Hand-over note: small tethered inspection vehicle (underwater ROV) with camera and gripper

I visited a dealer who supplies harbour divers, dam operators and fish farms. They inspect walls, nets and pipes where sending a diver is slow or unsafe. He sells vehicles singly, to order, and expects 40 a year.

What the users need:
- Work at 300 m in fresh or sea water, sealed to IP68.
- Push 100 N ahead and 50 N up or down, and reach 3 knots. It must also sidestep along a wall without turning.
- Look at least 45° up and down, with light wherever the camera looks.
- Hold rope, rod or pipe up to 40 mm across with 50 N, and bring up 1 kg.
- Survive being hauled back by its tether with 300 N.
- 10 kg in air, so that one person can launch it from a small boat.
- Fit a transport case 600 x 460 x 320 mm inside, with the tether off.
- Let a failed thruster be changed on deck with hand tools, without opening the electronics.

What it must connect to: the dealer's surface unit and reel. They give 360 V DC, 1,200 W at most, through an 8 mm aramid-reinforced tether, which also carries data and video pairs. The surface unit has the fuse, the insulation monitor and the main switch.

Money: he can sell at about €24,000, so the vehicle should cost us no more than €9,000 to build.

Our side: we are a small machining and assembly shop. There is no budget for moulds, and one fitter builds each vehicle at the bench.

**Design reasoning**

**1. What depth, thrust and tether ask**

At 300 m the water presses with 3 MPa, or 8.5 kN on a 60 mm end cap. The other loads are small: 50 N from each large propeller, 300 N from the tether, and 100 N on the gripper if the vehicle backs off from a pipe it holds. So the dry housings are round and, but for the windows and the couplings' walls, metal. The rest can be light plastic.

**2. Two slim hulls, so the vertical jet has a way through**

One hull with the same inside area would need a 76 mm bore and would lie in the middle, under the vertical propeller. Two 60 mm tubes, 162 apart, leave 102 mm between them. One dome takes the camera and the other the lamp, so less light scatters back into the picture.

The tubes are anodised 6061 with a 54 mm bore. Stress at the rear seat (bore 54.5) is 2 x 3 x 30² / (30² - 27.25²) = 34 MPa. A long tube of this wall collapses at about 2E/(1 - ν²) x (3/57)³ = 22 MPa. Titanium would need no zinc anodes, but the cost limit speaks against it.

**3. Five thrusters, two of them short**

Four equal thrusters set at 45° could also sidestep, but would need four large motors. Sidestepping needs little force, so I use two large propellers ahead, one vertical and two small lateral ones.

The case sets the lateral motors' length. With 64 mm motors back to back, the cable elbows are 5 mm apart and the vehicle is 412 wide. With the 90 mm motors it would be 464 at the same gap, and the case is 460.

**4. Turning a propeller at 3 MPa without a shaft seal**

A lip seal wears, and its first leak ruins the motor. Instead, two ring magnets face each other across a closed 4 mm wall. The wall is glass-filled PPS, because a metal one would carry eddy currents. Its stress is about 0.75 x 3 x (16.5/4)² = 38 MPa at the rim, and about 0.5 x 3 x (16.5/3.2)² = 40 MPa in the middle, where the thrust pad's seat thins it.

- **Motor:** rated 0.3 N m with its case water-cooled. On 45 V it turns at about (45 - 3.7 x 1.4)/0.084 = 474 rad/s, or 4,500 rpm, with a cold winding. The drive is rated at about 4,200 rpm.
- **Driver:** limits the current to 4.8 A, which is 0.40 N m.
- **Coupling:** estimated to slip at 0.55 N m, and at 0.475 N m hard astern, when thrust near the current limit lifts the wet magnet and the two stand 5.8 apart instead of 5.3.
- **Bearings:** the dry magnet's pull, about 57 N, goes into a 1.8 kN thrust bearing and not into the motor. Carbon and alumina faces take the wet side's thrust both ways.

The large propellers are 80 mm, in ducts with 1 mm of tip gap. The two main ones are of opposite hand, so their torques cancel.

**5. Holding the thrusters still**

The main thrusters are clamped on a bridge over the hulls. The other three hang on one 10 mm plate. Held only at its top, that plate would swing, so a yoke ties its foot to the bow bridge. The vertical duct has 1.5 mm of room in the float's well and is estimated to move 0.55 at 50 N.

**6. Looking up and down behind a dome**

An outside tilting housing would need a sealed shaft. Camera and lamp tilt dry inside their domes instead, ±50° about the dome's centre, each by a 0.18 N m servo through a 1:1 gear pair. Both servos get the same command. Two fixed bow lamps add light.

**7. A grip that holds without power**

A gear motor turns an M5 screw, which draws a rod through an O-ring and closes both jaws. A hydraulic cylinder would need a pump for this one motion.

For 50 N in the front half of the bite, 36.5 mm from the pivots, the rod must pull up to 2 x 50 x 36.5/9.5 = 384 N. With thread friction of 0.15 that takes 0.20 N m, and the motor is rated at 0.25. The screw locks itself. At 90 rpm the 5.8 mm stroke takes 5 s.

**8. A tether that pulls on the frame and never on the plug**

The tether's termination swings on a U-bolt under the stern strip, above and behind the ducts. A slack tail runs on to the plug. At 300 N straight aft, the strip bends with 150 x 118 / (10 x 33²/6) = 10 MPa.

**9. Power and leads**

A converter in the port hull makes 45 V. All thruster drivers at their limits take 3 x 4.8 + 2 x 2.8 = 20 A, or 900 W. With all else on, the boards draw 22 A, or 990 W. The converter and drivers pass their heat through aluminium trays into the hull walls. Surge clamps at the boards' plugs guard the video pair as well as the data pair, since a surge in the long tether would otherwise reach the camera's line driver.

Every thruster has its own outside plug, so the hulls stay shut when one is changed. Ten clips keep the leads away from the propellers.

**10. Staying level**

The foam float is on top and the hulls are low, so roll and pitch need no drive. Steel plates on studs set the trim. Sea water lifts an 11.4 litre vehicle by about 0.29 kg more than fresh water, and five more plates of 54 g in water nearly balance that.

**Forty a year without moulds**

- **Frame plates, saddles, clamp halves:** PP routed from sheet, which is light and doesn't rust. Inside corners suit the cutter, and edge holes are drilled in a jig.
- **Bridges:** routed acetal.
- **Housings:** turned 6061. Seal bores widen at the mouth, so that O-rings pass the screw holes uncut.
- **Ducts, propellers, jaws, yoke:** PA12 sintered from powder, since their shapes would otherwise need moulds. The tether clamp, a plain block, is printed with them.
- **Float:** routed PVC foam, sealed and painted.
- **Bought:** motors, magnets, domes, sockets, converter, camera, servos, tether termination.

**Bench order and deck repairs**

1. Build the five thrusters, and check each shaft's end float.
2. Fit sockets, tray, boards and tilt unit to each rear cap. Slide this chassis into its tube, close the dome and vacuum test.
3. Build the gripper on its nose.
4. Screw saddles, ballast and gripper to the bottom plate. Lay in the hulls and tighten the bridges.
5. Add the starboard side, the hanger with its thrusters, the main thrusters, the strips and the port side.
6. Plug in and clip the leads, attach the tether, add the float and trim in water.

To change a main thruster, take off the float, undo two clamp bolts, open one clip and pull one plug. A hull's chassis draws out aft, under the duct.

**Against the hand-over note**

Lighter motors and a float to suit them are still missing from the model that follows; both hold up its release.

- **300 m, IP68:** to be tested at 3 MPa. The worked housing stresses are low, but this depth is the foam's full working rating; it crushes at 5 MPa.
- **100 N ahead, 50 N vertical:** to be tested. The estimate is 49 N a propeller at rated torque. For 50 N the motor must give 0.3 x 50/49 = 0.31 N m, and more to push up, when the vertical propeller runs astern and blows on its own motor. The lighter motors' heat is to be tested at the torque this takes.
- **3 knots:** missed. With 0.084 m² of front and a drag factor of 1.2, 100 N gives about 2.7 knots. That is with the thrust at standstill. If it falls evenly to nothing at the propellers' pitch speed, 0.052 x 70 = 3.6 m/s, 68 N and about 2.3 knots are left, and the tether's drag takes some of that. The open frame costs speed. More thrust or fairings would add weight, so we ask the buyer: will 2.3 knots at the most do?
- **Sidestep:** to be tested. The lateral pair pushes 62 mm ahead of the vehicle's middle, so the main propellers must hold the heading.
- **View of 45°:** met, ±50°, and the lamp follows.
- **40 mm pipe:** met. The lips close to 37 mm beyond the pipe's middle.
- **50 N grip:** met at the bite, for work over 12 mm; to be tested for thinner rope, which lies loose there and must be held nearer the tips, where the same pull gives as little as 34 N. For 50 N there the rod must pull 2 x 50 x 53.5/9.5 = 563 N, which takes 0.29 N m. The motor is rated at 0.25, but its driver stops it only at 0.30, which is just enough for the moment of closing if the thread rubs no harder than guessed. If the tips then hold less than 50 N, the gripper needs a stronger gear motor.
- **1 kg:** the vertical thruster can lift its 10 N, but the bow will drop, and nothing drives pitch. The angle has to be worked out with the resized float. To be tested.
- **300 N tether pull:** met straight aft: 10 MPa of bending and about 4 MPa of twist, where PP yields at about 30. At 300 N straight up, the strip leans on the float, which is to be tested. Alone it would bend with 150 x 118 / (33 x 10²/6) = 32 MPa, so if the foam gives, the strip must be thicker or of aluminium.
- **10 kg:** missed. The estimate is 11.4 to 12.2 kg; the five motors alone weigh 2.4 kg. They must give way to lighter brushless ones, with new drivers and plugs. These can't save 2.2 of the 2.4 kg alone; whether shorter housings and a smaller float make up the rest, and at what cost, has to be worked out.
- **Case:** met, 540 x 412 x 280 with the U-bolt on and the jaws shut.
- **Thruster change:** met for the main and vertical ones, with the hulls shut. With the float off, the vertical one leaves the hanger in its ring clamp, by two screws. A lateral one is to be tested: its lower clamp bolts meet the bow bridge after 30 mm, so the yoke must be unscrewed and lifted before they come out. If that fails on deck, the bolts must go in from aft.
- **Fresh and sea water:** trim to be tested. At 12.2 kg, 11.4 litres would leave it 0.8 kg too heavy in fresh water, so the float must be resized to the weight reached with the new motors.
- **360 V, 1,200 W, 8 mm tether:** met for voltage and tether: the converter takes 360 V, and the socket's seven ways carry power, earth, data and video. The 1,200 W isn't shown: 990 W leaves 210 W for the losses of converter and tether. These must be worked out with the reel's core resistance, and the current limits lowered if they come to more.
- **€9,000:** not costed; parts and bench hours must be priced before release, with the new motors. Aluminium hulls, routed sheet, printed parts and short lateral motors serve it.

Other weak spots: the coupling has only 19% in hand over the current limit in full astern. Its slip must be measured, and the limit lowered if it comes out weaker. Backing off from a 40 mm pipe at full thrust wedges the jaws and puts about 1.1 kN on the gripper's rod, nearly three times the gripping pull and above the 770 N reckoned for the screw's bearing; this is to be tested. First the bearing, screw and jaw levers must be worked out for it, or thrust astern limited while the jaws hold. The bow lamps' bodies have no anode. They are anodised, because bare metal would pit even where the wall round the window is only 1.4 mm thick, but they must still be watched for pitting where the set screw marks them. The five motor housings are anodised and have no anode either; they must be watched round the cap screws, whose steel heads bear on the anodising. Nylon-tipped set screws and, as on the hulls, nylon washers must still be added to the model.

design.py (build123d, millimetres) builds the pieces and their assembly, and ends with product, the parts list, where each made piece names the folder of its shop programs. Its other words: bodies: what moves as one, the first standing still; joins: how the copies of a body hold; joints: a tree, each at 0 in the pose drawn; stops: copies that meet at the end of a range; loops: pins that close a linkage; couples: gears, screws, belts and cables; cables: drawn only; order: each copy with the way it comes from, and how far; show: about six seconds of the product at work; along: threaded on before the wire is fixed; yearly: how many are made in a year; spec: the ratings, loads, sizes and flows of such a product; drives: what moves each axis; tools: tool points with their payload; balances: it walks, flies, swims or balances. Part 1 of 4:

FILE: design.py
"""Tethered inspection vehicle: twin pressure hulls, five magnet-coupled thrusters, tilting camera and lamp, gripper."""

import math
from collections import namedtuple

from build123d import *

# x is to port, y aft, z up. Where a pair is listed, port comes first.
SIDES = (1, -1)

# ---------------------------------------------------------------- holes and seals
PITCH = {2: 0.4, 2.5: 0.45, 3: 0.5, 4: 0.7, 5: 0.8, 6: 1}
CLEARANCE = {2: 2.4, 2.5: 2.9, 3: 3.4, 4: 4.5, 5: 5.5, 6: 6.6}
FINE = 1  # pitch of the housing and penetrator threads
RELIEF, RELIEF_DEPTH = 2, 0.8  # behind a fine thread
CORD, GROOVE_WIDTH, GROOVE_DEPTH = 2, 2.7, 1.6  # piston O-rings, squeezed 20 %
SPIGOT_PLAY = 0.1
MOUTH_RELIEF, MOUTH_RAMP = 1.2, 1.7  # a seal's bore is wider than the free O-ring until it has passed the screw holes
EDGE, BREAK = 0.5, 0.3  # lead-in chamfers, outside and in small bores
WASHER = {3: (3.2, 6, 0.5), 4: (4.3, 9, 0.8), 5: (5.3, 10, 1), 6: (6.4, 12, 1.6)}
NYLON_WASHER = (4.3, 8, 0.5)
HEAT_INSERT = (5, 6)  # hole for an M4 heat-set insert
LOCK_NUT, NUT_FLATS = {5: (4.7, 1.5), 6: (5.2, 1.8)}, {5: 8, 6: 10}  # height of the hexagon and of the nylon ring
BEND = 3.15  # radius of a cable's bends, in diameters

Holes = namedtuple("Holes", "places d depth tap thread pitch sink ream", defaults=(0, 0, 0, 0, 0))


def plain(places, d, depth, ream=0):
    """Places are (mouth, way into the work)."""
    return Holes(places, d, depth, ream=ream)


def countersunk(places, size, depth):
    return Holes(places, CLEARANCE[size], depth, sink=2.24 * size)


def tapped(places, size, thread, pitch=None):
    pitch = pitch or PITCH[size]
    return Holes(places, round(size - pitch, 2), round(thread + 2.5 * pitch, 1), size, thread, pitch)


def radial(d, z, count, first=0):
    """Places evenly spaced round a diameter."""
    angles = [math.radians(first + 360 * k / count) for k in range(count)]
    return [((d / 2 * math.cos(a), d / 2 * math.sin(a), z), (-math.cos(a), -math.sin(a), 0)) for a in angles]


def axial(d, z, count, first=0, way=-1):
    """Places on a bolt circle."""
    return [(mouth, (0, 0, way)) for mouth, _ in radial(d, z, count, first)]


def seats(holes, out=0):
    """A place for each hole's screw: z points out of the work."""
    return [Plane(Vector(mouth) - Vector(way) * out, z_dir=-Vector(way)).location for mouth, way in holes.places]


# ---------------------------------------------------------------- frame
PLATE = 10
HALF_WIDTH = 150
INSIDE = HALF_WIDTH - PLATE
SIDE_HEIGHT, FOOT_Y, RAKE, NOSE_RADIUS = 268, -147, 18, 25
STERN_Y, STERN_POST, HEEL_RADIUS = 225, 35, 15  # the stern half of the side plates
POST, SILL_Z, LINTEL_Z, ROUTED_CORNER = 42, 23, 220, 6
LUG_Y, LUG_TOP = (86, 145), 64  # stands on the sill, takes the main thrusters' push from the stern saddle and carries a clip
BOTTOM_Z, BOTTOM_BULGE, BOTTOM_STERN = 7, 30, 205
DECK_Z = BOTTOM_Z + PLATE
BOTTOM_SCREWS_Y = (-120, -75, 75, 180)
WASH_D = 100  # lets the vertical thruster's jet through
DRAIN_X, DRAIN_Y, DRAIN_WIDTH, DRAIN_LENGTH = 97, -10, 44, 170  # openings under the hulls
STERN_GAP_Y, STERN_GAP = 140, (220, 60)  # a key reaches the hulls' lower screws through it
STRIP_Z = 211
FLOAT_Z = STRIP_Z + PLATE
BOW_SCREWS_Y, STERN_SCREWS_Y, STRIP_MARGIN = (-204, -187), (198, 215), 8
BOW_LIP, BOW_LIP_WIDTH = 10, 200
FRAME_THREAD = 17  # depth of the tapped holes in the plates' edges

FLOAT_BOW, FLOAT_STERN, FLOAT_TOP, FLOAT_RADIUS = -219, 221, 280, 22
FLOAT_STEP_Y, FLOAT_STEP_RADIUS = -116, 14
WELL_D, WELL_EDGE = 96, 4
NOTCH_X, NOTCH_Y, NOTCH_LENGTH, NOTCH_RADIUS = 92, 21, 118, 12  # hand notches, 106 clear behind the hanger's ears
TRIM_FLOAT, TRIM_FLOAT_Y = (210, 100, 12), 128  # glued under the float: its lift levels the stern
INSERT_Y, INSERT_Z, INSERT_D, INSERT_LENGTH, GLUE_GAP = 160, 243, 20, 24, 0.2

WEIGHT_AT, WEIGHT_SIZE, WEIGHT_THICK, WEIGHT_PITCH = (12, -138), (64, 30), 5, 24  # the weight under its three screws
# Ballast plates stack on two studs at the bow and two at the stern, five at the most on each. As drawn it is trimmed for fresh water; sea water takes five more.
BALLAST_SIZE, BALLAST_RADIUS, BALLAST_PITCH = (52, 34), 14, 28
BALLAST = [(20, -82, 3), (0, 187.5, 1)]  # x, y

TETHER_D, TETHER_DROP = 8, 18  # the tether is anchored under the stern strip and leaves above and behind the ducts
TETHER_CLAMP, TETHER_BOLT_AT = (56, 33, 26), (22, 14)
TETHER_Y, TETHER_Z = STERN_SCREWS_Y[0] - STRIP_MARGIN, STRIP_Z - TETHER_DROP
EYE_WIRE, EYE_PITCH, EYE_REACH, EYE_LEG, EYE_THREAD, EYE_COLLAR = 6, 24, 20, 44, 20, (10, 2)  # the U-bolt in the clamp
RING_BORE, RING_WIRE = 12, 5  # the termination's own ring, which swings on the U-bolt. Its z runs aft from the ring's middle
TERMINATION_D, TERMINATION_END, RESTRICTOR_LENGTH = 16, 50, 64
SPOUT_Z, SPOUT_ANGLE, SPOUT_LENGTH, SPOUT_D = 42, 30, 30, 12  # where the slack tail leaves it

# Outside leads lie in nylon P-clips, each on a tapping screw
LEAD_D, LINK_D, LAMP_LEAD_D = 5, 6, 4
CLIP_WIDTH, CLIP_BAND, CLIP_BEND, CLIP_HOLE, CLIP_REACH, CLIP_END, CLIP_LEGS = 10, 1.2, 1, 4.4, 8, 5, 2.6
CLIP_PILOT = (2.8, 8)
LAMP_CLIP_AT = (-176, 135)  # y, z on the inside of each front post
LUG_CLIP_Y, SIDE_CLIP_AT, INNER_CLIP_AT = 133, (123, 30), (36, 80)  # on each lug, and x, y on the deck
LEAD_POST_X, LEAD_POST_Y, LEAD_POST_TOP, LEAD_POST_SCREWS_Y = 35, (171, 211), 52, (179, 197)  # stands between the ducts
LINK_Y, TAIL_Y = 179, 216  # where the link and the tether's tail cross that post

# ---------------------------------------------------------------- hulls (z aft from the front face, y up)
HULL_X, HULL_Z, DOME_Y = 81, 58, -166
HULL_D, HULL_BORE, HULL_LENGTH = 60, 54, 282
HULL_SEAT, HULL_SEAT_LENGTH = 54.5, 16
BOSS_D, BOSS_LENGTH, BOSS_FLAT, BOSS_PORT_Z = 68, 22, 32.5, 16
COLLAR_PITCH, COLLAR_THREAD_END, COLLAR_RELIEF, COLLAR_RELIEF_D = 1.5, 8, 2.5, 65.6
REBATE = 1.5  # the dome's O-ring is squeezed 25 %
BAND_Z, BAND_WIDTH, BAND_D, BAND_RAMP = 107, 8, 62, 2.5
DOME_D, DOME_WALL, DOME_FLANGE_D, DOME_FLANGE = 60, 3.5, 65, 4
COLLAR_D, COLLAR_LIP, COLLAR_END, COLLAR_BEVEL = 74, 2.5, 8.5, 2
CAP_FLANGE, CAP_SPIGOT, CAP_SCREW_Z, CAP_MOUTH, CAP_GROOVE_Z = 12, 15, -4.8, 7.6, -13  # rear caps
CAP_SCREW_LEAN = 10  # both screws lean outboard, so that a chassis fits only upright
FINGER_GROOVE = (54, 3, 9)  # diameter, from, to
CAP_PORTS = {"link": (19.5, -3.5), "inner": (13, 15), "main": (-13, 15), "lateral": (-19.5, -3.5), "middle": (0, 1.5)}  # inboard, up
VENT_Y, VENT_THREAD, VENT_WAY_Y = -15, 8, -12  # each hull is vacuum tested through it

ANODE, ANODE_AT, NOSE_ANODE = (10, 30, 6, 8), (-12.5, -17.5), (10, 6, 4, 4)  # zinc: diameter, length, thread, stud

# Each voltage has a connector of its own size, and each plug a sleeve that screws on the socket's lock thread. The tether's stands behind the others.
Connector = namedtuple("Connector", "thread flats nose lock hexagon lock_length depth", defaults=(4, 5, 7))
THRUSTER_SOCKET, LINK_SOCKET, COAXIAL_SOCKET, TETHER_SOCKET = Connector(8, 12, 7, 12), Connector(10, 15, 10, 15), Connector(8, 11, 5, 10), Connector(12, 17, 13, 16, lock_length=9)
LAMP_SOCKET = COAXIAL_SOCKET._replace(hexagon=2.5, lock_length=3.5, depth=3.5)  # low enough to be unplugged inside the front post
SOCKET_THREAD, SOCKET_BODY, PLUG_LENGTH, PLUG_GRIP = 10, 4, 18, 0.1
PLUG_HEAD, PLUG_NECK, SLEEVE_WALL, SLEEVE_LIP, SLEEVE_PLAY = 1.5, 4, 1.5, 1.2, 0.3  # head and neck are so much under the lock thread
LAMP_PLUG_AXIS, LAMP_PLUG_HIGH = 9, 12
TETHER_STALK, TETHER_PLUG_D, TETHER_PLUG_LENGTH = 28, 20, 30
SENSOR_THREAD, SENSOR_FLATS, LAMP_THREAD = 10, 14, 6.4

SADDLE_THICK, SADDLE_IN, SADDLE_TOP = 15, 60, 78
SADDLE_Y = (-132, 101)  # each hull lies between its boss and the heads of its rear screws
SADDLE_SCREWS_X, SADDLE_BOLTS_Z = (66, 113), (31, 52)  # the upper bolt is used at the stern only
LEAD_NOTCH_X, LEAD_NOTCH_R = 134.5, 3  # two thrusters' leads are laid in from the outside, above the lug
BRIDGE_GAP, BRIDGE_SCREW_X = 1, 129  # the gap lets the screws squeeze the hulls
BRIDGE_Z = SADDLE_TOP + BRIDGE_GAP
BOW_BRIDGE_TOP = 98
STERN_BRIDGE_TOP, STERN_BRIDGE_THICK = 110, 20  # each hull's chassis draws out aft under its thruster's duct

# Inside a hull
TRAY_D, TRAY_Z, TRAY_FRONT, TRAY_FOOT, TRAY_FOOT_TOP = 53.7, -14, 48, 6, -7.5
TRAY_END = DOME_FLANGE + HULL_LENGTH - CAP_SPIGOT
TRAY_SCREW_X, TRAY_SCREW_Z = 8.5, -11
BAY_Y, BAY_HOLES = 95, (26.2, 47.2)  # quarter-brick hole pattern
CONVERTER = (37, 58, 13)
BOARD, BOARD_LIFT = 1.6, 3
DRIVER_Y, DRIVER_SIZE, DRIVER_HOLES, BRIDGE_PITCH = 192, (46, 124), (30, 116), 14.8
CONTROL_SIZE = (44, 60)
GAP_PAD, GAP_PAD_Y = (40, 16, 4), 16  # the board squeezes it by a quarter
DRIVER_STAYS = [(s * BRIDGE_PITCH / 2, 37.5) for s in SIDES]  # two more screws hold the board down next to the pad
BOARD_Z = TRAY_Z + BOARD_LIFT
EARTH_AT, BOND_AT = (-16, 58), (16, 258)  # screws of the tether's earth core, and of the lead that bonds the tube
PROBE, PROBE_AT, BILGE_PROBE_Z = (10, 5, 2.5), (-15, 258), -23.5  # one leak probe lies on the tray under the sockets, one hangs in the bilge ahead of it
STUDS = (10, 50)  # the converter's input studs are forward, its output studs aft
# Middle of each connector, from the middle of its board
DRIVER_PLUGS = {**{f"motor {n}": ((2 - n) * BRIDGE_PITCH, 47) for n in (1, 2, 3)}, "link power": (-4.5, 57.5), "link data": (16.5, -34.2), "supply": (0, -56),
                "tilt lamp": (-18.5, -40), "bow lamp": (-10.5, -40), "servo": (-1.5, -40), "bus": (13.5, -40), "leak": (0, -47)}
CONTROL_PLUGS = {"bus": (0, 25), "depth": (-14, 14), "camera": (0, -25)}
MOTOR_PINS, LINK_PINS, SUPPLY_PINS, LAMP_PINS = 3.96, 5, 7.2, 3.6

# ---------------------------------------------------------------- tilt unit
TILT = 50
MODULE, TEETH, BACKLASH, GEAR_WIDTH = 1, 25, 0.15, 4
SERVO_Y, SERVO_X = MODULE * TEETH, 1.5
SERVO_LENGTH, SERVO_WIDTH, SERVO_EARS, SERVO_EAR, SERVO_HOLES = 22.8, 12.2, 32.3, 2.5, 27.8
SERVO_UP, SERVO_DOWN, SERVO_AXIS, SERVO_BOSS, SERVO_BOSS_HIGH = 6.8, 15.9, 6.1, 11.6, 4
SPLINE_D, SPLINE_HIGH, SPLINE_GRIP, SPLINE_PRESS = 4.8, 3, 2.5, 0.09
SERVO_MID = SERVO_LENGTH / 2 - SERVO_AXIS
SPLINE_TOP = SERVO_UP + SERVO_BOSS_HIGH + SPLINE_HIGH
GEAR_X = SERVO_X + SPLINE_TOP - SPLINE_GRIP
BASE_HALF, BASE_HIGH, BASE_NOSE, BASE_BLOCK, BASE_WEB, STOP_ANGLE, LEAD_WAY = 12.5, 12, 4, 11, 7, 38, (13, 29)
BASE_FOOT, BASE_FOOT_THICK, BASE_SCREW_X, BASE_SCREW_Y = 14, 4, 9, 56
PIVOT_D = 3
CRADLE_Y, CRADLE_PLATE, CRADLE_HIGH, CRADLE_BOSS, CRADLE_HOLES = -5, 2, 26, 1.5, 20
CRADLE_FACE = CRADLE_Y - CRADLE_PLATE - CRADLE_BOSS
CAMERA_SIZE, LENS_D, LENS_LENGTH = 26, 14, 14
CARRIER_D, CARRIER_THICK, CARRIER_WAY = 46, 1.5, (12, 7.5)  # behind the tilting lamp's board; width and foot of the way for its leads
POST_D, POST_LENGTH, POST_DROP, TILT_WIRE = 4, 5, 1.1, 1  # the tilting leads are tied on a post at each end of their loop
LEAD_EXIT_Z = CRADLE_HIGH / 2 - 3
POSTS = [(0, CRADLE_Y, LEAD_EXIT_Z), (SERVO_X - BASE_WEB / 2, 40, 17)]  # where the leads come onto the cradle's post and the base's

# ---------------------------------------------------------------- thruster (z from the barrier's wet face toward the propeller)
BODY_D = 42
MOTOR_D, MOTOR_PILOT, MOTOR_PCD, MOTOR_SHAFT, MOTOR_TAGS = 38, 13, 22, 29, 12  # the inside of the thruster
MOTOR_LENGTH, SIDE_MOTOR_LENGTH = 90, 64
SHAFT_D, SHAFT_PLAY = 6, 0.02
SHAFT_FLAT, FLAT_LENGTH = 2.5, 15
# The magnets are 5.3 apart: they attract with 57 N and slip at 0.55 N m. Each rotor stands on a thrust bearing on its side of the barrier, which sets its gap.
# Full thrust astern lifts the wet rotor by its end float onto the reverse pad: they are then 5.8 apart and slip at 0.475 N m.
BARRIER, MAGNET_GAP, SKIN, END_FLOAT = 4, 0.4, 0.5, 0.5
MAGNET_D, MAGNET_BORE, MAGNET_HIGH = 32, 15, 6
THRUST_BEARING_D, THRUST_BEARING_HIGH, THRUST_WASHER = 12, 4.5, 1.4  # F6-12M
DISC_PLATE, DISC_HUB_D = 2.5, 14
PAD_D, PAD_THICK, PAD_SEAT, RUNNER_THICK = 10, 3, 0.8, 2
PAD_TOP = PAD_THICK - PAD_SEAT
ROTOR_D, ROTOR_BACK, ROTOR_END, ROTOR_PIN_Z, ROTOR_PIN = 35.5, 11, 15.5, 13, (2, 12)
REVERSE_D, REVERSE_BORE, REVERSE_RUNNER, REVERSE_PAD, REVERSE_SEAT, REVERSE_PRESS = 20, 15, 1.5, 2.5, 1.7, 0.09
REVERSE_Z = ROTOR_BACK + REVERSE_RUNNER + END_FLOAT  # face of the reverse pad
TROUGH = (MAGNET_BORE - GLUE_GAP, MAGNET_D + GLUE_GAP)
TROUGH_FLOOR = MAGNET_GAP + SKIN + MAGNET_HIGH + DISC_PLATE
SHAFT_START = PAD_TOP + RUNNER_THICK + 2
BULKHEAD_Z, MOTOR_Z, CUP_SHOULDER, CUP_ROOM, CUP_BORE = -17.5, -33.5, -32, 19, 38.2
DISC_END = round(-BULKHEAD_Z - BARRIER - MAGNET_GAP - END_FLOAT, 1)
CUP_END, SIDE_CUP_END = (MOTOR_Z - length - CUP_ROOM for length in (MOTOR_LENGTH, SIDE_MOTOR_LENGTH))
CAN_BORE, CAN_THREAD, CAN_THREAD_Z, CAN_GROOVE_Z = 33, 36, -24.5, -21.7
HEAD_THREAD, HEAD_THREAD_Z, HEAD_SKIRT = 39, -4, -14
LID_FLANGE, LID_SPIGOT, LID_SCREW_Z, LID_MOUTH, LID_GROOVE_Z = 6, 13, 4, 6.2, 8.7
HEAD_CONE, HEAD_NECK, HEAD_SHOULDER_D, NECK_D, NOSE_D, DUCT_HUB = 12, 22, 27, 24, 18, 10
BUSH_Z = ROTOR_END + END_FLOAT + 0.7  # the rotor's hub never reaches it
BUSH_THREAD, BUSH_BORE, BUSH_FLANGE_D, BUSH_FLANGE = 12, 6.1, 22, 2.5
BUSH_LOCK_Z, BUSH_LOCK_SLANT = 20, 24  # the bush's lock screw slants back, so that a key passes the duct's lip
HUB_Z, HUB_LENGTH, HUB_D, DRIVE_PIN_Z, DRIVE_PIN = 36, 14.5, 18, 37.5, (2, 12)
HUB_END = HUB_Z + HUB_LENGTH
TIP_D, TIP_LENGTH, TIP_FLOOR, TIP_FLATS, SHAFT_END = 14, 16.5, 2, 13, 59.5
BLADES, STRUTS, STRUT_THICK, TIP_GAP = 3, 3, 3.5, 1
MAIN_PROP_D, MAIN_PROP_PITCH, MAIN_DUCT_Z, MAIN_DUCT_WALL = 80, 52, (22, 64), 5.5
SIDE_PROP_D, SIDE_PROP_PITCH, SIDE_DUCT_Z, SIDE_DUCT_WALL = 46, 40, (13, 59), 4
BLADE_ROOT, BLADE_EDGE = TIP_D / 2 - 2, 0.8
MAIN_BLADE = [(BLADE_ROOT, 12, 4), (21, 22, 3), (30, 21, 2.2), (MAIN_PROP_D / 2, 14, 1.3)]  # radius, chord and thickness of each section
SIDE_BLADE = [(BLADE_ROOT, 9, 3), (0.26 * SIDE_PROP_D, 0.3 * SIDE_PROP_D, 2.4), (0.38 * SIDE_PROP_D, 0.38 * SIDE_PROP_D, 2), (SIDE_PROP_D / 2, 0.3 * SIDE_PROP_D, 1.6)]
ELBOW_HIGH, ELBOW_AXIS, ELBOW_REACH = 14, 9, 16

CLAMP_LENGTH, CLAMP_HIGH, CLAMP_THICK, CLAMP_BOLT_X, CLAMP_GAP = 66, 26, 20, 26, 1
MAIN_X, MAIN_Y = 90, 158
MAIN_Z = STERN_BRIDGE_TOP + CLAMP_HIGH
VERTICAL_Z, VERTICAL_CLAMP_Z = 197, 151
RING_WALL, RING_FOOT, RING_SCREW_X, RING_LUG_Y = 3, 36, 13, 28.5  # the vertical thruster's clamp stands in its jet and is kept slim
LATERAL_X, LATERAL_Z, LATERAL_CLAMP_X = 139, 118, 52
HANGER_Y = -CLAMP_HIGH - PLATE / 2
LATERAL_Y = HANGER_Y - PLATE / 2 - CLAMP_HIGH
HANGER_SCREWS_Z = (231, 252)
YOKE_WEB, YOKE_LAP, YOKE_GUSSET = 8, 3, 10  # the yoke ties the hanger's foot to the bow bridge
HANGER_HALF = [(38, 136), (38, 84), (63, 84), (63, 140), (INSIDE, 220), (INSIDE, 262), (100, 262), (100, 216), (52, 166)]

# ---------------------------------------------------------------- gripper (z from the tube's front end toward the jaws)
GRIP_AT, DROOP, GRIP_FORCE = (-36, -216, 24), 5, 50
GRIP_D, GRIP_BORE, GRIP_LENGTH, GRIP_SEAT, GRIP_SPIGOT = 30, 24, 165, 26.4, 14
GRIP_SCREW_Z, GRIP_GROOVE_Z, GRIP_NOSE, GRIP_NOSE_D = 4, 9.3, 11, 32
MOUNT_D, MOUNT_THREAD, MOUNT_THREAD_END, MOUNT_FLOOR, MOUNT_PLAY = 26, 23, -23, 13, 0.4  # the inside of the gripper
NOSE_END, BEARING_Z, NUT_ROOM = -33, -33.5, 13
BEARING_BORE, BEARING_D, BEARING_WIDE, BEARING_RINGS = 6, 17, 9, (9, 14.4)  # 30/6 double-row angular-contact bearing, and the shoulders of its rings
GEARMOTOR_Z, GEARMOTOR_D, GEARBOX_LENGTH, GEARMOTOR_CAN, GEARMOTOR_BOSS, GEARMOTOR_PCD = -50, 22, 21.7, 32, 12, 17
GEARMOTOR_SHAFT, GEARMOTOR_FLAT, GEARMOTOR_REACH, GEARMOTOR_TAGS = 4, 1.5, 12, 7.2
SCREW_D, SCREW_START, SCREW_END, SCREW_HUB_D, SCREW_SET_Z = 5, -47, -3, 10, -42.5
ROD_D, ROD_PLAY, ROD_Z, ROD_TONGUE, ROD_SEAL, ROD_COLLAR = 8, 0.1, -17, 6, (10.4, 2), (10, 2)
ROD_ROOM, GLAND_D, GLAND_PLAY, GLAND_GROOVE = 8.6, 14, 0.05, (11.7, 4, 6)  # the rod touches only its plastic gland; the groove's root, from, to
FORK_BASE, FORK_END, FORK_GAP, FORK_PCD, GUIDE_Z = 15, 30, 13, 22, 18
JAW_X, JAW_Z, JAW_PIN, JAW_OPEN, KNUCKLE = 9.5, 24.5, 3, 34, 4.5
LEVER_ANGLE = JAW_OPEN / 2
STROKE = 2 * JAW_X * math.tan(math.radians(LEVER_ANGLE))
CROSS_PIN_Z = JAW_Z - STROKE / 2
ROD_STOP_Z = round(ROD_Z + ROD_COLLAR[1] + STROKE, 1)  # the rod's collar stops here when the jaws are open
PIVOT_BORE, LEVER_WIDTH, LEVER_THICK, LEVER_SLOT = 3.2, 8, 3, (4.2, 3.2)
LEVER_EYE = Vector(-9.7, 0).rotate(Axis.Z, LEVER_ANGLE)  # middle of the cross pin's slot, from the pivot
JAW_ROWS = [(32, 21, 18), (61, 18, 13.5), (78, 2.5, 2)]  # z, width, half height
JAW_WALL, JAW_BASE, JAW_PLAY = 3, 6, 0.25
JAW_HOLES = [(12.5, 35, 3), (-12.5, 35, 3), (8, 43, 8), (-8, 43, 8), (5.5, 54, 6), (-5.5, 54, 6), (0, 64, 6), (0, 71, 3)]  # y, z, diameter
BITE_RADIUS, BITE_DEPTH, BITE_Z = 20, 6, 53  # hooks round work up to 45 across
HOLD_Y, HOLD_LENGTH, HOLD_WALL, HOLD_FOOT, HOLD_SCREWS = -90, 40, 3.4, 9, (42, 26)  # gripper clamp
HOLD_HIGH = GRIP_AT[2] + (HOLD_Y - GRIP_AT[1]) * math.tan(math.radians(DROOP)) - DECK_Z
HOLD_LUG, HOLD_LUG_Z, HOLD_SLIT = 8, 23, 1.5
SLOT_WIDTH, SLOT_LENGTH, SPACER_FLANGE = 8, 56, (14, 1.5)
GRIP_NOTCH, GRIP_NOTCH_Y = 24, -112

# ---------------------------------------------------------------- bow lamps (z forward from the back face)
LAMP_X, LAMP_Y, LAMP_DROP = 62, -196, 24
LAMP_D, LAMP_LENGTH, LAMP_FLOOR, LAMP_BOARD_D, WINDOW_D, WINDOW_THICK = 26, 24, 13, 20, 23, 6
HOLDER_WIDTH, HOLDER_HIGH, HOLDER_THICK, HOLDER_RADIUS, HOLDER_SCREW_X = 34, 45, 20, 11, 9
HOLDER_Y = LAMP_Y - HOLDER_THICK / 2

# ---------------------------------------------------------------- cable tie and earth terminal, as sold
CABLE_TIE_BUNDLE = POST_D
CABLE_TIE_W = 2.5  # strap width
CABLE_TIE_T = 1  # strap thickness
CABLE_TIE_HEAD_L = 5  # head length, along the strap
CABLE_TIE_HEAD_W = 4.7  # width over all, across the head or its screw eye
CABLE_TIE_HEAD_H = 3.6  # head height, outward from the bundle
CABLE_TIE_HOLE = 0  # screw hole in the eye, 0 without one
CABLE_TIE_EYE_T = 0  # thickness of the eye, 0 without one
RING_TERMINAL_HOLE = 3.2  # hole in the ring
RING_TERMINAL_B = 5.7  # ring's outer diameter
RING_TERMINAL_T = 0.75  # ring thickness
RING_TERMINAL_F = 5  # from the stud's axis to the sleeve
RING_TERMINAL_H = 10  # sleeve length
RING_TERMINAL_BARREL = 3.3  # barrel's outer diameter; its bore is BARREL - 2 T
RING_TERMINAL_BARRELL = 4.8  # barrel length
RING_TERMINAL_SLEEVE = 4.3  # sleeve diameter before crimping

# ---------------------------------------------------------------- hole patterns
UP, DOWN, AFT, FORE = (0, 0, 1), (0, 0, -1), (0, 1, 0), (0, -1, 0)


def in_edges(spots):
    """Tapped holes for the side plates' screws, at (y, z) in both ends of a cross member."""
    return tapped([((s * INSIDE, y, z), (-s, 0, 0)) for s in SIDES for y, z in spots], 4, FRAME_THREAD)


def grid(size, y=0, x=0):
    return [(x + i * size[0] / 2, y + j * size[1] / 2) for i in SIDES for j in SIDES]


Clip = namedtuple("Clip", "d place")


def clip(d, under, toward, out=UP):
    """For leads of this diameter, on the face under them. Its screw lies toward one side."""
    return Clip(d, Plane(under, x_dir=toward, z_dir=out).location)


def clip_holes(*clips):
    return plain([(tuple((c.place * Pos(c.d / 2 + CLIP_REACH, 0, 0)).position), tuple(-Plane(c.place).z_dir)) for c in clips], *CLIP_PILOT)


LUG_CLIP_X = INSIDE + PLATE / 2 - LEAD_D - CLIP_REACH
LUG_CLIPS = [clip(2 * LEAD_D, (s * LUG_CLIP_X, LUG_CLIP_Y, LUG_TOP), (s, 0, 0)) for s in SIDES]  # each takes a main and a lateral thruster's lead
LAMP_CLIPS = [clip(LAMP_LEAD_D, (s * INSIDE, *LAMP_CLIP_AT), AFT, (-s, 0, 0)) for s in SIDES]
DECK_CLIPS = [clip(LEAD_D, (s * x, y, DECK_Z), (s * side, 0, 0)) for (x, y), side in ((SIDE_CLIP_AT, 1), (INNER_CLIP_AT, -1)) for s in SIDES]
LINK_CLIP, TAIL_CLIP = clip(LINK_D, (LEAD_POST_X, LINK_Y, LEAD_POST_TOP), AFT), clip(TETHER_D, (LEAD_POST_X, TAIL_Y, LEAD_POST_TOP), FORE)
CLIPS = [*LUG_CLIPS, *LAMP_CLIPS, *DECK_CLIPS, LINK_CLIP, TAIL_CLIP]

BOTTOM_SPOTS = [(y, BOTTOM_Z + PLATE / 2) for y in BOTTOM_SCREWS_Y]
BOW_SPOTS = [(y, STRIP_Z + PLATE / 2) for y in BOW_SCREWS_Y]
STERN_SPOTS = [(y, STRIP_Z + PLATE / 2) for y in STERN_SCREWS_Y]
HANGER_SPOTS = [(HANGER_Y, z) for z in HANGER_SCREWS_Z]
FLOAT_SPOTS = [(s * INSERT_Y, INSERT_Z) for s in SIDES]
SIDE_SPOTS = BOTTOM_SPOTS + BOW_SPOTS + STERN_SPOTS + HANGER_SPOTS + FLOAT_SPOTS
SADDLE_SPOTS = [(SADDLE_Y[0], SADDLE_BOLTS_Z[0]), *[(SADDLE_Y[1], z) for z in SADDLE_BOLTS_Z]]


def side_holes(s):
    return [countersunk([((s * HALF_WIDTH, y, z), (-s, 0, 0)) for y, z in SIDE_SPOTS], 4, PLATE),
            countersunk([((s * HALF_WIDTH, y, z), (-s, 0, 0)) for y, z in SADDLE_SPOTS], 6, PLATE)]


def side_clip_holes(s):
    return clip_holes(LUG_CLIPS[SIDES.index(s)], LAMP_CLIPS[SIDES.index(s)])


BOTTOM_CLIP_HOLES = clip_holes(*DECK_CLIPS)
BOTTOM_POST_HOLES = countersunk([((LEAD_POST_X, y, BOTTOM_Z), UP) for y in LEAD_POST_SCREWS_Y], 4, PLATE)
LEAD_POST_HOLES = [tapped([((LEAD_POST_X, y, DECK_Z), UP) for y in LEAD_POST_SCREWS_Y], 4, 11), clip_holes(LINK_CLIP, TAIL_CLIP)]
BOTTOM_SADDLE_HOLES = countersunk([((s * x, y, BOTTOM_Z), UP) for y in SADDLE_Y for s in SIDES for x in SADDLE_SCREWS_X], 4, PLATE)
BOTTOM_WEIGHT_HOLES = plain([((WEIGHT_AT[0] + k * WEIGHT_PITCH, WEIGHT_AT[1], BOTTOM_Z), UP) for k in (-1, 0, 1)], CLEARANCE[4], PLATE)
BOTTOM_BALLAST_HOLES = countersunk([((x + s * BALLAST_PITCH / 2, y, BOTTOM_Z), UP) for x, y, _ in BALLAST for s in SIDES], 5, PLATE)
WEIGHT_HOLES = tapped([((k * WEIGHT_PITCH, 0, WEIGHT_THICK), DOWN) for k in (-1, 0, 1)], 4, WEIGHT_THICK + 1.5)
BALLAST_HOLES = plain([((s * BALLAST_PITCH / 2, 0, WEIGHT_THICK), DOWN) for s in SIDES], CLEARANCE[5], WEIGHT_THICK + 0.5)
STRIP_TETHER_HOLES = countersunk([((s * TETHER_BOLT_AT[0], TETHER_Y + TETHER_BOLT_AT[1], FLOAT_Z), DOWN) for s in SIDES], 5, PLATE)
STRIP_LAMP_HOLES = countersunk([((s * LAMP_X + t * HOLDER_SCREW_X, HOLDER_Y, FLOAT_Z), DOWN) for s in SIDES for t in SIDES], 4, PLATE)
HANGER_BOLT_HOLES = plain([((s * LATERAL_CLAMP_X, HANGER_Y + PLATE / 2, LATERAL_Z + t * CLAMP_BOLT_X), FORE) for s in SIDES for t in SIDES], CLEARANCE[5], PLATE)
HANGER_RING_HOLES = plain([((s * RING_SCREW_X, HANGER_Y + PLATE / 2, VERTICAL_CLAMP_Z), FORE) for s in SIDES], CLEARANCE[4], PLATE)
FLOAT_HOLES = plain(in_edges(FLOAT_SPOTS).places, INSERT_D + GLUE_GAP, INSERT_LENGTH)
INSERT_HOLE = tapped([((0, 0, 0), DOWN)], 4, FRAME_THREAD)
SADDLE_HOLES = [tapped([((x, 0, DECK_Z), UP) for x in SADDLE_SCREWS_X], 4, 11), tapped([((INSIDE, 0, z), (-1, 0, 0)) for z in SADDLE_BOLTS_Z], 6, 16.5),
                tapped([((BRIDGE_SCREW_X, 0, SADDLE_TOP), DOWN)], 5, 17)]
BOW_BRIDGE_HOLES = [plain([((s * BRIDGE_SCREW_X, 0, BOW_BRIDGE_TOP), DOWN) for s in SIDES], CLEARANCE[5], BOW_BRIDGE_TOP - BRIDGE_Z),
                    tapped([((s * LATERAL_CLAMP_X, 0, BOW_BRIDGE_TOP), DOWN) for s in SIDES], 5, 13)]
YOKE_HOLES = plain([((s * LATERAL_CLAMP_X, SADDLE_Y[0], BOW_BRIDGE_TOP + YOKE_WEB), DOWN) for s in SIDES], CLEARANCE[5], YOKE_WEB)
STERN_BRIDGE_HOLES = [plain([((s * BRIDGE_SCREW_X, 0, STERN_BRIDGE_TOP), DOWN) for s in SIDES], CLEARANCE[5], STERN_BRIDGE_TOP - BRIDGE_Z),
                      tapped([((s * MAIN_X + t * CLAMP_BOLT_X, 0, STERN_BRIDGE_TOP), DOWN) for s in SIDES for t in SIDES], 5, 14.5)]
TETHER_CLAMP_HOLES = plain([((s * TETHER_BOLT_AT[0], TETHER_BOLT_AT[1], TETHER_DROP - TETHER_CLAMP[2]), UP) for s in SIDES], CLEARANCE[5], TETHER_CLAMP[2])
TETHER_EYE_HOLES = plain([((s * EYE_PITCH / 2, 0, 0), AFT) for s in SIDES], CLEARANCE[EYE_WIRE], TETHER_CLAMP[1])
RING_LUG_HOLE = plain([((HOLD_LUG, RING_LUG_Y, 0), (-1, 0, 0))], CLEARANCE[4], 2 * HOLD_LUG)
RING_SEATS = plain([((-HOLD_LUG, RING_LUG_Y, 0), (1, 0, 0)), *[((s * RING_SCREW_X, -CLAMP_HIGH, 0), AFT) for s in SIDES]], *HEAT_INSERT)
CLAMP_HOLES = plain([((s * CLAMP_BOLT_X, CLAMP_HIGH, 0), FORE) for s in SIDES], CLEARANCE[5], CLAMP_HIGH)
HOLDER_HOLES = [tapped([((s * HOLDER_SCREW_X, 0, LAMP_DROP), DOWN) for s in SIDES], 4, 11), tapped([((0, 0, LAMP_DROP - HOLDER_HIGH), UP)], 4, 10)]

HULL_PORT = tapped([((BOSS_FLAT, 0, BOSS_PORT_Z), (-1, 0, 0))], LAMP_SOCKET.thread, 8, FINE)
HULL_SCREW_HOLES = plain([place for t in SIDES for place in radial(HULL_D, HULL_LENGTH + CAP_SCREW_Z, 1, t * (90 - CAP_SCREW_LEAN))], CLEARANCE[4], 4)


def cap_holes(s):
    """Of the port (1) or starboard (-1) rear cap. Its middle takes the tether's socket or the depth sensor."""
    threads = {"link": LINK_SOCKET.thread, "middle": TETHER_SOCKET.thread if s > 0 else SENSOR_THREAD}
    ports = [(s * x, y, threads.get(name, THRUSTER_SOCKET.thread)) for name, (x, y) in CAP_PORTS.items()]
    return [*[Holes([((x, y, CAP_FLANGE), DOWN)], d - FINE, CAP_FLANGE + CAP_SPIGOT + 1, d, SOCKET_THREAD + 2, FINE) for x, y, d in ports],
            tapped([((0, VENT_Y, CAP_FLANGE), DOWN)], VENT_THREAD, SOCKET_THREAD, FINE), plain([((0, VENT_WAY_Y, -CAP_SPIGOT), UP)], 3, CAP_SPIGOT + 1),
            tapped([place for t in SIDES for place in radial(HULL_SEAT + MOUTH_RELIEF - SPIGOT_PLAY, CAP_SCREW_Z, 1, t * (90 + s * CAP_SCREW_LEAN))], 4, 8.5),
            tapped([((t * TRAY_SCREW_X, TRAY_SCREW_Z, -CAP_SPIGOT), UP) for t in SIDES], 3, 7), tapped([((s * ANODE_AT[0], ANODE_AT[1], CAP_FLANGE), DOWN)], ANODE[2], ANODE[3] + 1)]


TRAY_DECK_HOLES = tapped([((x, y, TRAY_Z), DOWN) for x, y in grid(BAY_HOLES, BAY_Y) + grid(DRIVER_HOLES, DRIVER_Y) + [(s * BASE_SCREW_X, BASE_SCREW_Y) for s in SIDES] + [EARTH_AT, BOND_AT]], 3, 13.5)
TRAY_STAY_HOLES = tapped([((x, DRIVER_Y + y, TRAY_Z), DOWN) for x, y in DRIVER_STAYS], 2.5, 6.5)
TRAY_FOOT_HOLES = plain([((s * TRAY_SCREW_X, TRAY_END, TRAY_SCREW_Z), FORE) for s in SIDES], CLEARANCE[3], TRAY_FOOT + 0.5)
TRAY_VENT_HOLE = plain([((0, TRAY_END, VENT_WAY_Y), FORE)], CLEARANCE[3], TRAY_FOOT + 0.5)
BASE_SERVO_HOLES = plain([((SERVO_X, SERVO_Y + SERVO_MID + s * SERVO_HOLES / 2, 0), (-1, 0, 0)) for s in SIDES], 1.7, BASE_WEB)
BASE_PIVOT_HOLE = plain([((BASE_HALF, 0, 0), (-1, 0, 0))], PIVOT_D - 0.2, 2 * BASE_HALF + 2, ream=PIVOT_D)
CRADLE_BOARD_HOLES = plain([((s * CRADLE_HOLES / 2, CRADLE_FACE, s * CRADLE_HOLES / 2), AFT) for s in SIDES], 3, CRADLE_PLATE + CRADLE_BOSS)  # for heat-set inserts
CAMERA_HOLES = [(s * CRADLE_HOLES / 2, s * CRADLE_HOLES / 2) for s in SIDES]
CARRIER_HOLES = plain([((x, y, CARRIER_THICK), DOWN) for x, y in CAMERA_HOLES], CLEARANCE[2], CARRIER_THICK + 0.5)
CRADLE_PIVOT_HOLES = plain([((s * (GEAR_X + GEAR_WIDTH), 0, 0), (-s, 0, 0)) for s in SIDES], PIVOT_D + 0.2, GEAR_WIDTH)

CUP_MOTOR_HOLES = countersunk(axial(MOTOR_PCD, BULKHEAD_Z, 3), 3, BULKHEAD_Z - MOTOR_Z + 0.5)
CUP_LID_HOLES, SIDE_CUP_LID_HOLES = (plain(radial(BODY_D, end + LID_SCREW_Z, 3), CLEARANCE[3], 3) for end in (CUP_END, SIDE_CUP_END))
LID_HOLES = tapped(radial(CUP_BORE + MOUTH_RELIEF - SPIGOT_PLAY, LID_SCREW_Z, 3), 3, 6)
ROTOR_HOLE = plain(radial(DISC_HUB_D, ROTOR_PIN_Z, 1), ROTOR_PIN[0], DISC_HUB_D + 0.5)
SHAFT_HOLES = [plain(radial(SHAFT_D, z, 1), d, SHAFT_D + 0.5) for z, d in ((ROTOR_PIN_Z, ROTOR_PIN[0]), (DRIVE_PIN_Z, DRIVE_PIN[0] + 0.1))]
HEAD_HOLES = plain(radial(BODY_D, 4, 4, 45), 3, 4)  # the head floods and is rinsed through these
BUSH_LOCK = Pos(BUSH_THREAD / 2, 0, BUSH_LOCK_Z) * Rot(0, 90 + BUSH_LOCK_SLANT, 0)
BUSH_LOCK_HOLE = tapped([(tuple((BUSH_LOCK * Pos(0, 0, 18)).position), tuple(-Plane(BUSH_LOCK).z_dir))], 3, 19.5)
BUSH_HOLES = plain(axial(17, HEAD_NECK + DUCT_HUB + BUSH_FLANGE, 2), 2, BUSH_FLANGE + 0.2)  # for a pin spanner

GRIP_TUBE_HOLES = plain(radial(GRIP_D, -GRIP_SCREW_Z, 2, 90) + radial(GRIP_D, GRIP_SCREW_Z - GRIP_LENGTH, 2, 90), CLEARANCE[3], 3)
GRIP_NOSE_HOLES = [tapped(radial(GRIP_SEAT + MOUTH_RELIEF - SPIGOT_PLAY, -GRIP_SCREW_Z, 2, 90), 3, 5.5), tapped(axial(FORK_PCD, GRIP_NOSE, 2), 3, 7)]
NOSE_ANODE_HOLE = tapped(radial(GRIP_NOSE_D, GRIP_NOSE / 2, 1, -45), NOSE_ANODE[2], NOSE_ANODE[3] + 0.5)
GRIP_CAP_HOLES = tapped(radial(GRIP_SEAT + MOUTH_RELIEF - SPIGOT_PLAY, GRIP_SCREW_Z, 2, 90), 3, 5.5)
MOUNT_MOTOR_HOLES = plain(axial(GEARMOTOR_PCD, GEARMOTOR_Z, 4, 45, 1), CLEARANCE[2.5], MOUNT_FLOOR + 0.5)
MOUNT_HEAD_ROOM = plain(axial(GEARMOTOR_PCD, BEARING_Z, 4, 45), 4.7, BEARING_Z - GEARMOTOR_Z - MOUNT_FLOOR)
MOUNT_KEY_HOLE = plain(radial(MOUNT_D, SCREW_SET_Z, 1), 5, 8)
SCREW_HOLE = tapped(radial(SCREW_HUB_D, SCREW_SET_Z, 1), 3, 4)
ROD_THREAD = tapped([((0, 0, ROD_Z), UP)], SCREW_D, 18)
ROD_HOLE = plain([((0, ROD_TONGUE / 2, CROSS_PIN_Z), FORE)], JAW_PIN, ROD_TONGUE + 1)
FORK_SCREW_HOLES = countersunk(axial(FORK_PCD, FORK_BASE, 2), 3, FORK_BASE - GRIP_NOSE + 0.5)
FORK_PIN_HOLES = plain([((s * JAW_X, GRIP_D / 2, JAW_Z), FORE) for s in SIDES], JAW_PIN, GRIP_D)
JAW_PIVOT_HOLE = plain([((JAW_X, -FORK_GAP / 2, JAW_Z), AFT)], PIVOT_BORE - 0.2, FORK_GAP, ream=PIVOT_BORE)
LEVER_HOLE = plain([((0, 0, LEVER_THICK), DOWN)], PIVOT_BORE, LEVER_THICK + 0.5)
HOLD_FOOT_HOLES = plain([((x, y, 0), UP) for x, y in grid(HOLD_SCREWS)], HEAT_INSERT[0], HOLD_FOOT)  # for heat-set inserts
HOLD_LUG_SEAT = plain([((-HOLD_LUG, 0, HOLD_HIGH + HOLD_LUG_Z), (1, 0, 0))], *HEAT_INSERT)


# ---------------------------------------------------------------- shared features
def section(*points):
    """Half section of a turned piece, from (diameter, z) corners."""
    with BuildSketch(Plane.XZ) as sketch:
        Polygon(*[(d / 2, z) for d, z in points], align=None)
    return sketch.sketch


def ring(inner, outer, z0, z1):
    return section((inner, z0), (outer, z0), (outer, z1), (inner, z1))


def groove(bore, z):
    """O-ring groove in a spigot for this bore, from z up."""
    return ring(bore - 2 * GROOVE_DEPTH, bore, z, z + GROOVE_WIDTH)


def led_in(d, z0, z1):
    """Corners of a bore from z0 to z1, chamfered at both ends."""
    step = math.copysign(BREAK, z1 - z0)
    return [(d + 2 * BREAK, z0), (d, z0 + step), (d, z1 - step), (d + 2 * BREAK, z1)]


def seal_bore(bore, mouth, z, way):
    """Corners of a seal's bore, from its end at z: the wide mouth that the screws pass, then the ramp that squeezes the O-ring."""
    wide = bore + MOUTH_RELIEF
    return [(wide + 2 * BREAK, z), (wide, z + way * BREAK), (wide, z + way * mouth), (bore, z + way * (mouth + MOUTH_RAMP))]


def spigot(bore, mouth, length):
    """Corners of the spigot for such a bore, from its shoulder at z = 0 to its end at z = length."""
    d, way, step = bore - SPIGOT_PLAY, math.copysign(1, length), mouth - 0.2
    return [(d + MOUTH_RELIEF, 0), (d + MOUTH_RELIEF, way * step), (d, way * (step + MOUTH_RAMP)), (d, length - way * EDGE), (d - 1, length)]


def core(thread, pitch=FINE):
    """Bore before an inside thread is cut."""
    return round(thread - 1.08 * pitch, 1)


def drill(*patterns):
    """Cuts hole patterns in the part that is being built. Each ends in the drill's point."""
    for holes in patterns:
        mouth, wide = holes.tap or holes.ream or holes.d, holes.ream or holes.d
        corners = [(0, 0), (holes.sink, 0), (mouth, (mouth - holes.sink) / 2)] if holes.sink else [(0, 0), (mouth, 0)]
        if holes.tap:
            corners += [(mouth, -holes.thread), (wide, -holes.thread)]
        with BuildPart(mode=Mode.PRIVATE) as bit:
            revolve(section(*corners, (wide, -holes.depth), (0, -holes.depth - 0.3 * holes.d)), Axis.Z)
        with Locations(*seats(holes)):
            add(bit.part, mode=Mode.SUBTRACT)


def gear_outline():
    """Involute teeth, with one centred on +x."""
    pitch_r = MODULE * TEETH / 2
    base, root, tip = pitch_r * math.cos(math.radians(20)), pitch_r - 1.25 * MODULE, pitch_r + MODULE
    involute = lambda r: math.tan(math.acos(base / r)) - math.acos(base / r)
    half = lambda r: (math.pi * MODULE / 2 - BACKLASH) / (2 * pitch_r) + involute(pitch_r) - involute(max(r, base))
    with BuildSketch() as sketch:
        with BuildLine():
            for k in range(TEETH):
                at = lambda r, s, n=k: Vector(r, 0).rotate(Axis.Z, math.degrees(2 * math.pi * n / TEETH + s * half(r)))
                for s in SIDES:
                    Line(at(root, s), at(base, s))
                    ThreePointArc(at(base, s), at(pitch_r, s), at(tip, s))
                Line(at(tip, -1), at(tip, 1))
                Line(at(root, 1), at(root, -1, k + 1))
        make_face()
    return sketch.sketch


def corners_at(sketch, *points):
    return [v for v in sketch.vertices() if any(math.dist((v.X, v.Y), p) < 0.01 for p in points)]


def front_edge(z):
    return FOOT_Y - z * math.tan(math.radians(RAKE))

# ---------------------------------------------------------------- frame pieces
def make_port_side_plate():
    with BuildPart() as plate:
        with BuildSketch(Plane.YZ.offset(INSIDE)) as outline:
            Polygon((FOOT_Y, 0), (STERN_Y, 0), (STERN_Y, SIDE_HEIGHT), (front_edge(SIDE_HEIGHT), SIDE_HEIGHT), align=None)
            fillet(outline.vertices().group_by(Axis.Y)[-1], NOSE_RADIUS)
            fillet(corners_at(outline, (STERN_Y, 0)), HEEL_RADIUS)
            fore, aft = LUG_Y
            window = [(front_edge(SILL_Z) + POST, SILL_Z), (fore, SILL_Z), (fore, LUG_TOP), (aft, LUG_TOP), (aft, SILL_Z),
                      (STERN_Y - STERN_POST, SILL_Z), (STERN_Y - STERN_POST, LINTEL_Z), (front_edge(LINTEL_Z) + POST, LINTEL_Z)]
            Polygon(*window, align=None, mode=Mode.SUBTRACT)
            fillet(corners_at(outline, *window), ROUTED_CORNER)
        extrude(amount=PLATE)
        drill(*side_holes(1), side_clip_holes(1))
    return plate.part


def make_starboard_side_plate():
    port = make_port_side_plate()
    with BuildPart() as plate:
        add(port)
        mirror(about=Plane.YZ, mode=Mode.REPLACE)
    return plate.part


def make_bottom_plate():
    bow = front_edge(BOTTOM_Z)
    with BuildPart() as plate:
        with BuildSketch(Plane.XY.offset(BOTTOM_Z)):
            with BuildLine():
                Polyline((INSIDE, bow), (INSIDE, BOTTOM_STERN), (-INSIDE, BOTTOM_STERN), (-INSIDE, bow))
                ThreePointArc((-INSIDE, bow), (0, bow - BOTTOM_BULGE), (INSIDE, bow))
            make_face()
            with Locations((GRIP_AT[0], GRIP_NOTCH_Y)):
                RectangleRounded(GRIP_NOTCH, 100, ROUTED_CORNER, align=(Align.CENTER, Align.MAX), mode=Mode.SUBTRACT)
            Circle(WASH_D / 2, mode=Mode.SUBTRACT)
            with Locations(*[(s * DRAIN_X, DRAIN_Y) for s in SIDES]):
                SlotOverall(DRAIN_LENGTH, DRAIN_WIDTH, rotation=90, mode=Mode.SUBTRACT)
            with Locations((0, STERN_GAP_Y)):
                SlotOverall(*STERN_GAP, mode=Mode.SUBTRACT)
            with Locations(*[(GRIP_AT[0] + s * HOLD_SCREWS[0] / 2, HOLD_Y) for s in SIDES]):
                SlotOverall(SLOT_LENGTH, SLOT_WIDTH, rotation=90, mode=Mode.SUBTRACT)
        extrude(amount=PLATE)
        drill(BOTTOM_SADDLE_HOLES, BOTTOM_POST_HOLES, BOTTOM_WEIGHT_HOLES, BOTTOM_BALLAST_HOLES, BOTTOM_CLIP_HOLES, in_edges(BOTTOM_SPOTS))
    return plate.part


def strip_outline(screws_y):
    with BuildSketch() as outline:
        with Locations((0, sum(screws_y) / 2)):
            Rectangle(2 * INSIDE, screws_y[1] - screws_y[0] + 2 * STRIP_MARGIN)
    return outline.sketch


def make_bow_strip():
    front = BOW_SCREWS_Y[0] - STRIP_MARGIN
    with BuildPart() as strip:
        with BuildSketch(Plane.XY.offset(STRIP_Z)) as outline:
            add(strip_outline(BOW_SCREWS_Y))
            half = BOW_LIP_WIDTH / 2
            lip = [(half + 2 * BOW_LIP, front), (-half - 2 * BOW_LIP, front), (-half, front - BOW_LIP), (half, front - BOW_LIP)]
            Polygon(*lip, align=None)
            fillet(corners_at(outline, *lip), NOSE_RADIUS)
        extrude(amount=PLATE)
        drill(STRIP_LAMP_HOLES, in_edges(BOW_SPOTS))
    return strip.part


def make_stern_strip():
    with BuildPart() as strip:
        extrude(Pos(0, 0, STRIP_Z) * strip_outline(STERN_SCREWS_Y), PLATE)
        drill(STRIP_TETHER_HOLES, in_edges(STERN_SPOTS))
    return strip.part


def make_thruster_hanger():
    outline_points = HANGER_HALF + [(-x, z) for x, z in reversed(HANGER_HALF)]
    with BuildPart() as hanger:
        with BuildSketch(Plane.XZ.offset(-HANGER_Y)) as outline:
            Polygon(*outline_points, align=None)
            fillet(corners_at(outline, *[p for p in outline_points if abs(p[0]) < INSIDE]), ROUTED_CORNER)
        extrude(amount=PLATE / 2, both=True)
        drill(HANGER_BOLT_HOLES, HANGER_RING_HOLES, in_edges(HANGER_SPOTS))
    return hanger.part


def float_profile():
    rise = FLOAT_TOP - SIDE_HEIGHT
    bow, stern = (FLOAT_BOW, SIDE_HEIGHT), (FLOAT_STERN, FLOAT_TOP)
    step = [(FLOAT_STEP_Y + rise, FLOAT_TOP), (FLOAT_STEP_Y, SIDE_HEIGHT)]
    with BuildSketch(Plane.YZ) as profile:
        Polygon((FLOAT_BOW, FLOAT_Z), (FLOAT_STERN, FLOAT_Z), stern, *step, bow, align=None)
        fillet(corners_at(profile, bow, stern), FLOAT_RADIUS)
        fillet(corners_at(profile, *step), FLOAT_STEP_RADIUS)
    return profile.sketch


def make_float():
    with BuildPart() as block:
        extrude(float_profile(), INSIDE, both=True)
        with BuildSketch(Plane.XY.offset(FLOAT_Z)):
            Circle(WELL_D / 2)
            with Locations(*[(s * INSIDE, NOTCH_Y) for s in SIDES]):
                RectangleRounded(2 * (INSIDE - NOTCH_X), NOTCH_LENGTH, NOTCH_RADIUS)
        extrude(amount=FLOAT_TOP - FLOAT_Z, mode=Mode.SUBTRACT)
        fillet(block.faces().sort_by(Axis.Z)[-1].inner_wires()[0].edges(), WELL_EDGE)
        drill(FLOAT_HOLES)
    return block.part


def make_trim_float():
    with BuildPart() as block:
        with BuildSketch():
            RectangleRounded(*TRIM_FLOAT[:2], NOTCH_RADIUS)
        extrude(amount=-TRIM_FLOAT[2])
    return block.part


def make_float_insert():
    with BuildPart() as insert:
        Cylinder(INSERT_D / 2, INSERT_LENGTH, align=(Align.CENTER, Align.CENTER, Align.MAX))
        chamfer(insert.edges().filter_by(GeomType.CIRCLE), EDGE)
        drill(INSERT_HOLE)
    return insert.part


def make_trim_weight():
    with BuildPart() as weight:
        with BuildSketch():
            RectangleRounded(*WEIGHT_SIZE, ROUTED_CORNER)
        extrude(amount=WEIGHT_THICK)
        drill(WEIGHT_HOLES)
    return weight.part


def make_ballast_plate():
    with BuildPart() as plate:
        with BuildSketch():
            RectangleRounded(*BALLAST_SIZE, BALLAST_RADIUS)
        extrude(amount=WEIGHT_THICK)
        drill(BALLAST_HOLES)
    return plate.part


def make_hull_saddle():
    post = HULL_X + HULL_D / 2
    with BuildPart() as saddle:
        with BuildSketch(Plane.XZ) as outline:
            lip, notch = HULL_Z - HULL_D / 2 + 6, [(INSIDE, LUG_TOP), (LEAD_NOTCH_X, LUG_TOP), (LEAD_NOTCH_X, SADDLE_TOP)]
            Polygon((SADDLE_IN, DECK_Z), (INSIDE, DECK_Z), *notch, (post, SADDLE_TOP), (post, HULL_Z), (HULL_X, HULL_Z), (HULL_X, lip), (SADDLE_IN, lip), align=None)
            fillet(corners_at(outline, notch[1]), LEAD_NOTCH_R)
            with Locations((HULL_X, HULL_Z)):
                Circle(HULL_D / 2, mode=Mode.SUBTRACT)
        extrude(amount=SADDLE_THICK / 2, both=True)
        drill(*SADDLE_HOLES)
    return saddle.part


def bridge_outline(top):
    with BuildSketch(Plane.XZ) as outline:
        with Locations((0, BRIDGE_Z)):
            Rectangle(2 * (INSIDE - BRIDGE_GAP), top - BRIDGE_Z, align=(Align.CENTER, Align.MIN))
        fillet(outline.vertices().group_by(Axis.Y)[-1], 4)
        with Locations(*[(s * HULL_X, HULL_Z) for s in SIDES]):
            Circle(HULL_D / 2, mode=Mode.SUBTRACT)
    return outline.sketch


def make_bow_bridge():
    with BuildPart() as bridge:
        extrude(bridge_outline(BOW_BRIDGE_TOP), SADDLE_THICK / 2, both=True)
        drill(*BOW_BRIDGE_HOLES)
    return bridge.part


def make_stern_bridge():
    with BuildPart() as bridge:
        extrude(bridge_outline(STERN_BRIDGE_TOP), STERN_BRIDGE_THICK / 2, both=True)
        drill(*STERN_BRIDGE_HOLES)
    return bridge.part


def make_tether_clamp():
    """Holds the U-bolt on which the tether's termination swings into line with its pull."""
    with BuildPart() as clamp:
        with Locations((0, 0, TETHER_DROP)):
            Box(*TETHER_CLAMP, align=(Align.CENTER, Align.MIN, Align.MAX))
        fillet(clamp.edges().filter_by(Axis.Z), ROUTED_CORNER)
        drill(TETHER_CLAMP_HOLES, TETHER_EYE_HOLES)
    return clamp.part


def make_lead_post():
    """Its clips keep the link and the tether's tail out of the main propellers' reach."""
    fore, aft = LEAD_POST_Y
    with BuildPart() as post:
        with BuildSketch(Plane.YZ.offset(LEAD_POST_X)) as outline:
            Polygon((fore, DECK_Z), (BOTTOM_STERN, DECK_Z), (aft, LEAD_POST_TOP), (fore, LEAD_POST_TOP), align=None)
            fillet(outline.vertices().group_by(Axis.Y)[-1], 2)
        extrude(amount=SADDLE_THICK / 2, both=True)
        drill(*LEAD_POST_HOLES)
    return post.part


def make_ring_clamp():
    with BuildPart() as clamp:
        with BuildSketch():
            Circle(BODY_D / 2 + RING_WALL)
            Rectangle(RING_FOOT, CLAMP_HIGH, align=(Align.CENTER, Align.MAX))
            Rectangle(2 * HOLD_LUG, RING_LUG_Y + 5, align=(Align.CENTER, Align.MIN))
            Rectangle(HOLD_SLIT, BODY_D, align=(Align.CENTER, Align.MIN), mode=Mode.SUBTRACT)
        extrude(amount=CLAMP_THICK / 2, both=True)
        revolve(section((0, -CLAMP_THICK / 2), *led_in(BODY_D + 0.1, -CLAMP_THICK / 2, CLAMP_THICK / 2), (0, CLAMP_THICK / 2)), Axis.Z, mode=Mode.SUBTRACT)
        drill(RING_LUG_HOLE, RING_SEATS)
    return clamp.part


def make_clamp_half():
    with BuildPart() as half:
        with BuildSketch() as outline:
            with Locations((0, CLAMP_GAP / 2)):
                Rectangle(CLAMP_LENGTH, CLAMP_HIGH - CLAMP_GAP / 2, align=(Align.CENTER, Align.MIN))
            fillet(outline.vertices().group_by(Axis.Y)[-1], 2)
            Circle(BODY_D / 2, mode=Mode.SUBTRACT)
        extrude(amount=CLAMP_THICK / 2, both=True)
        drill(CLAMP_HOLES)
    return half.part
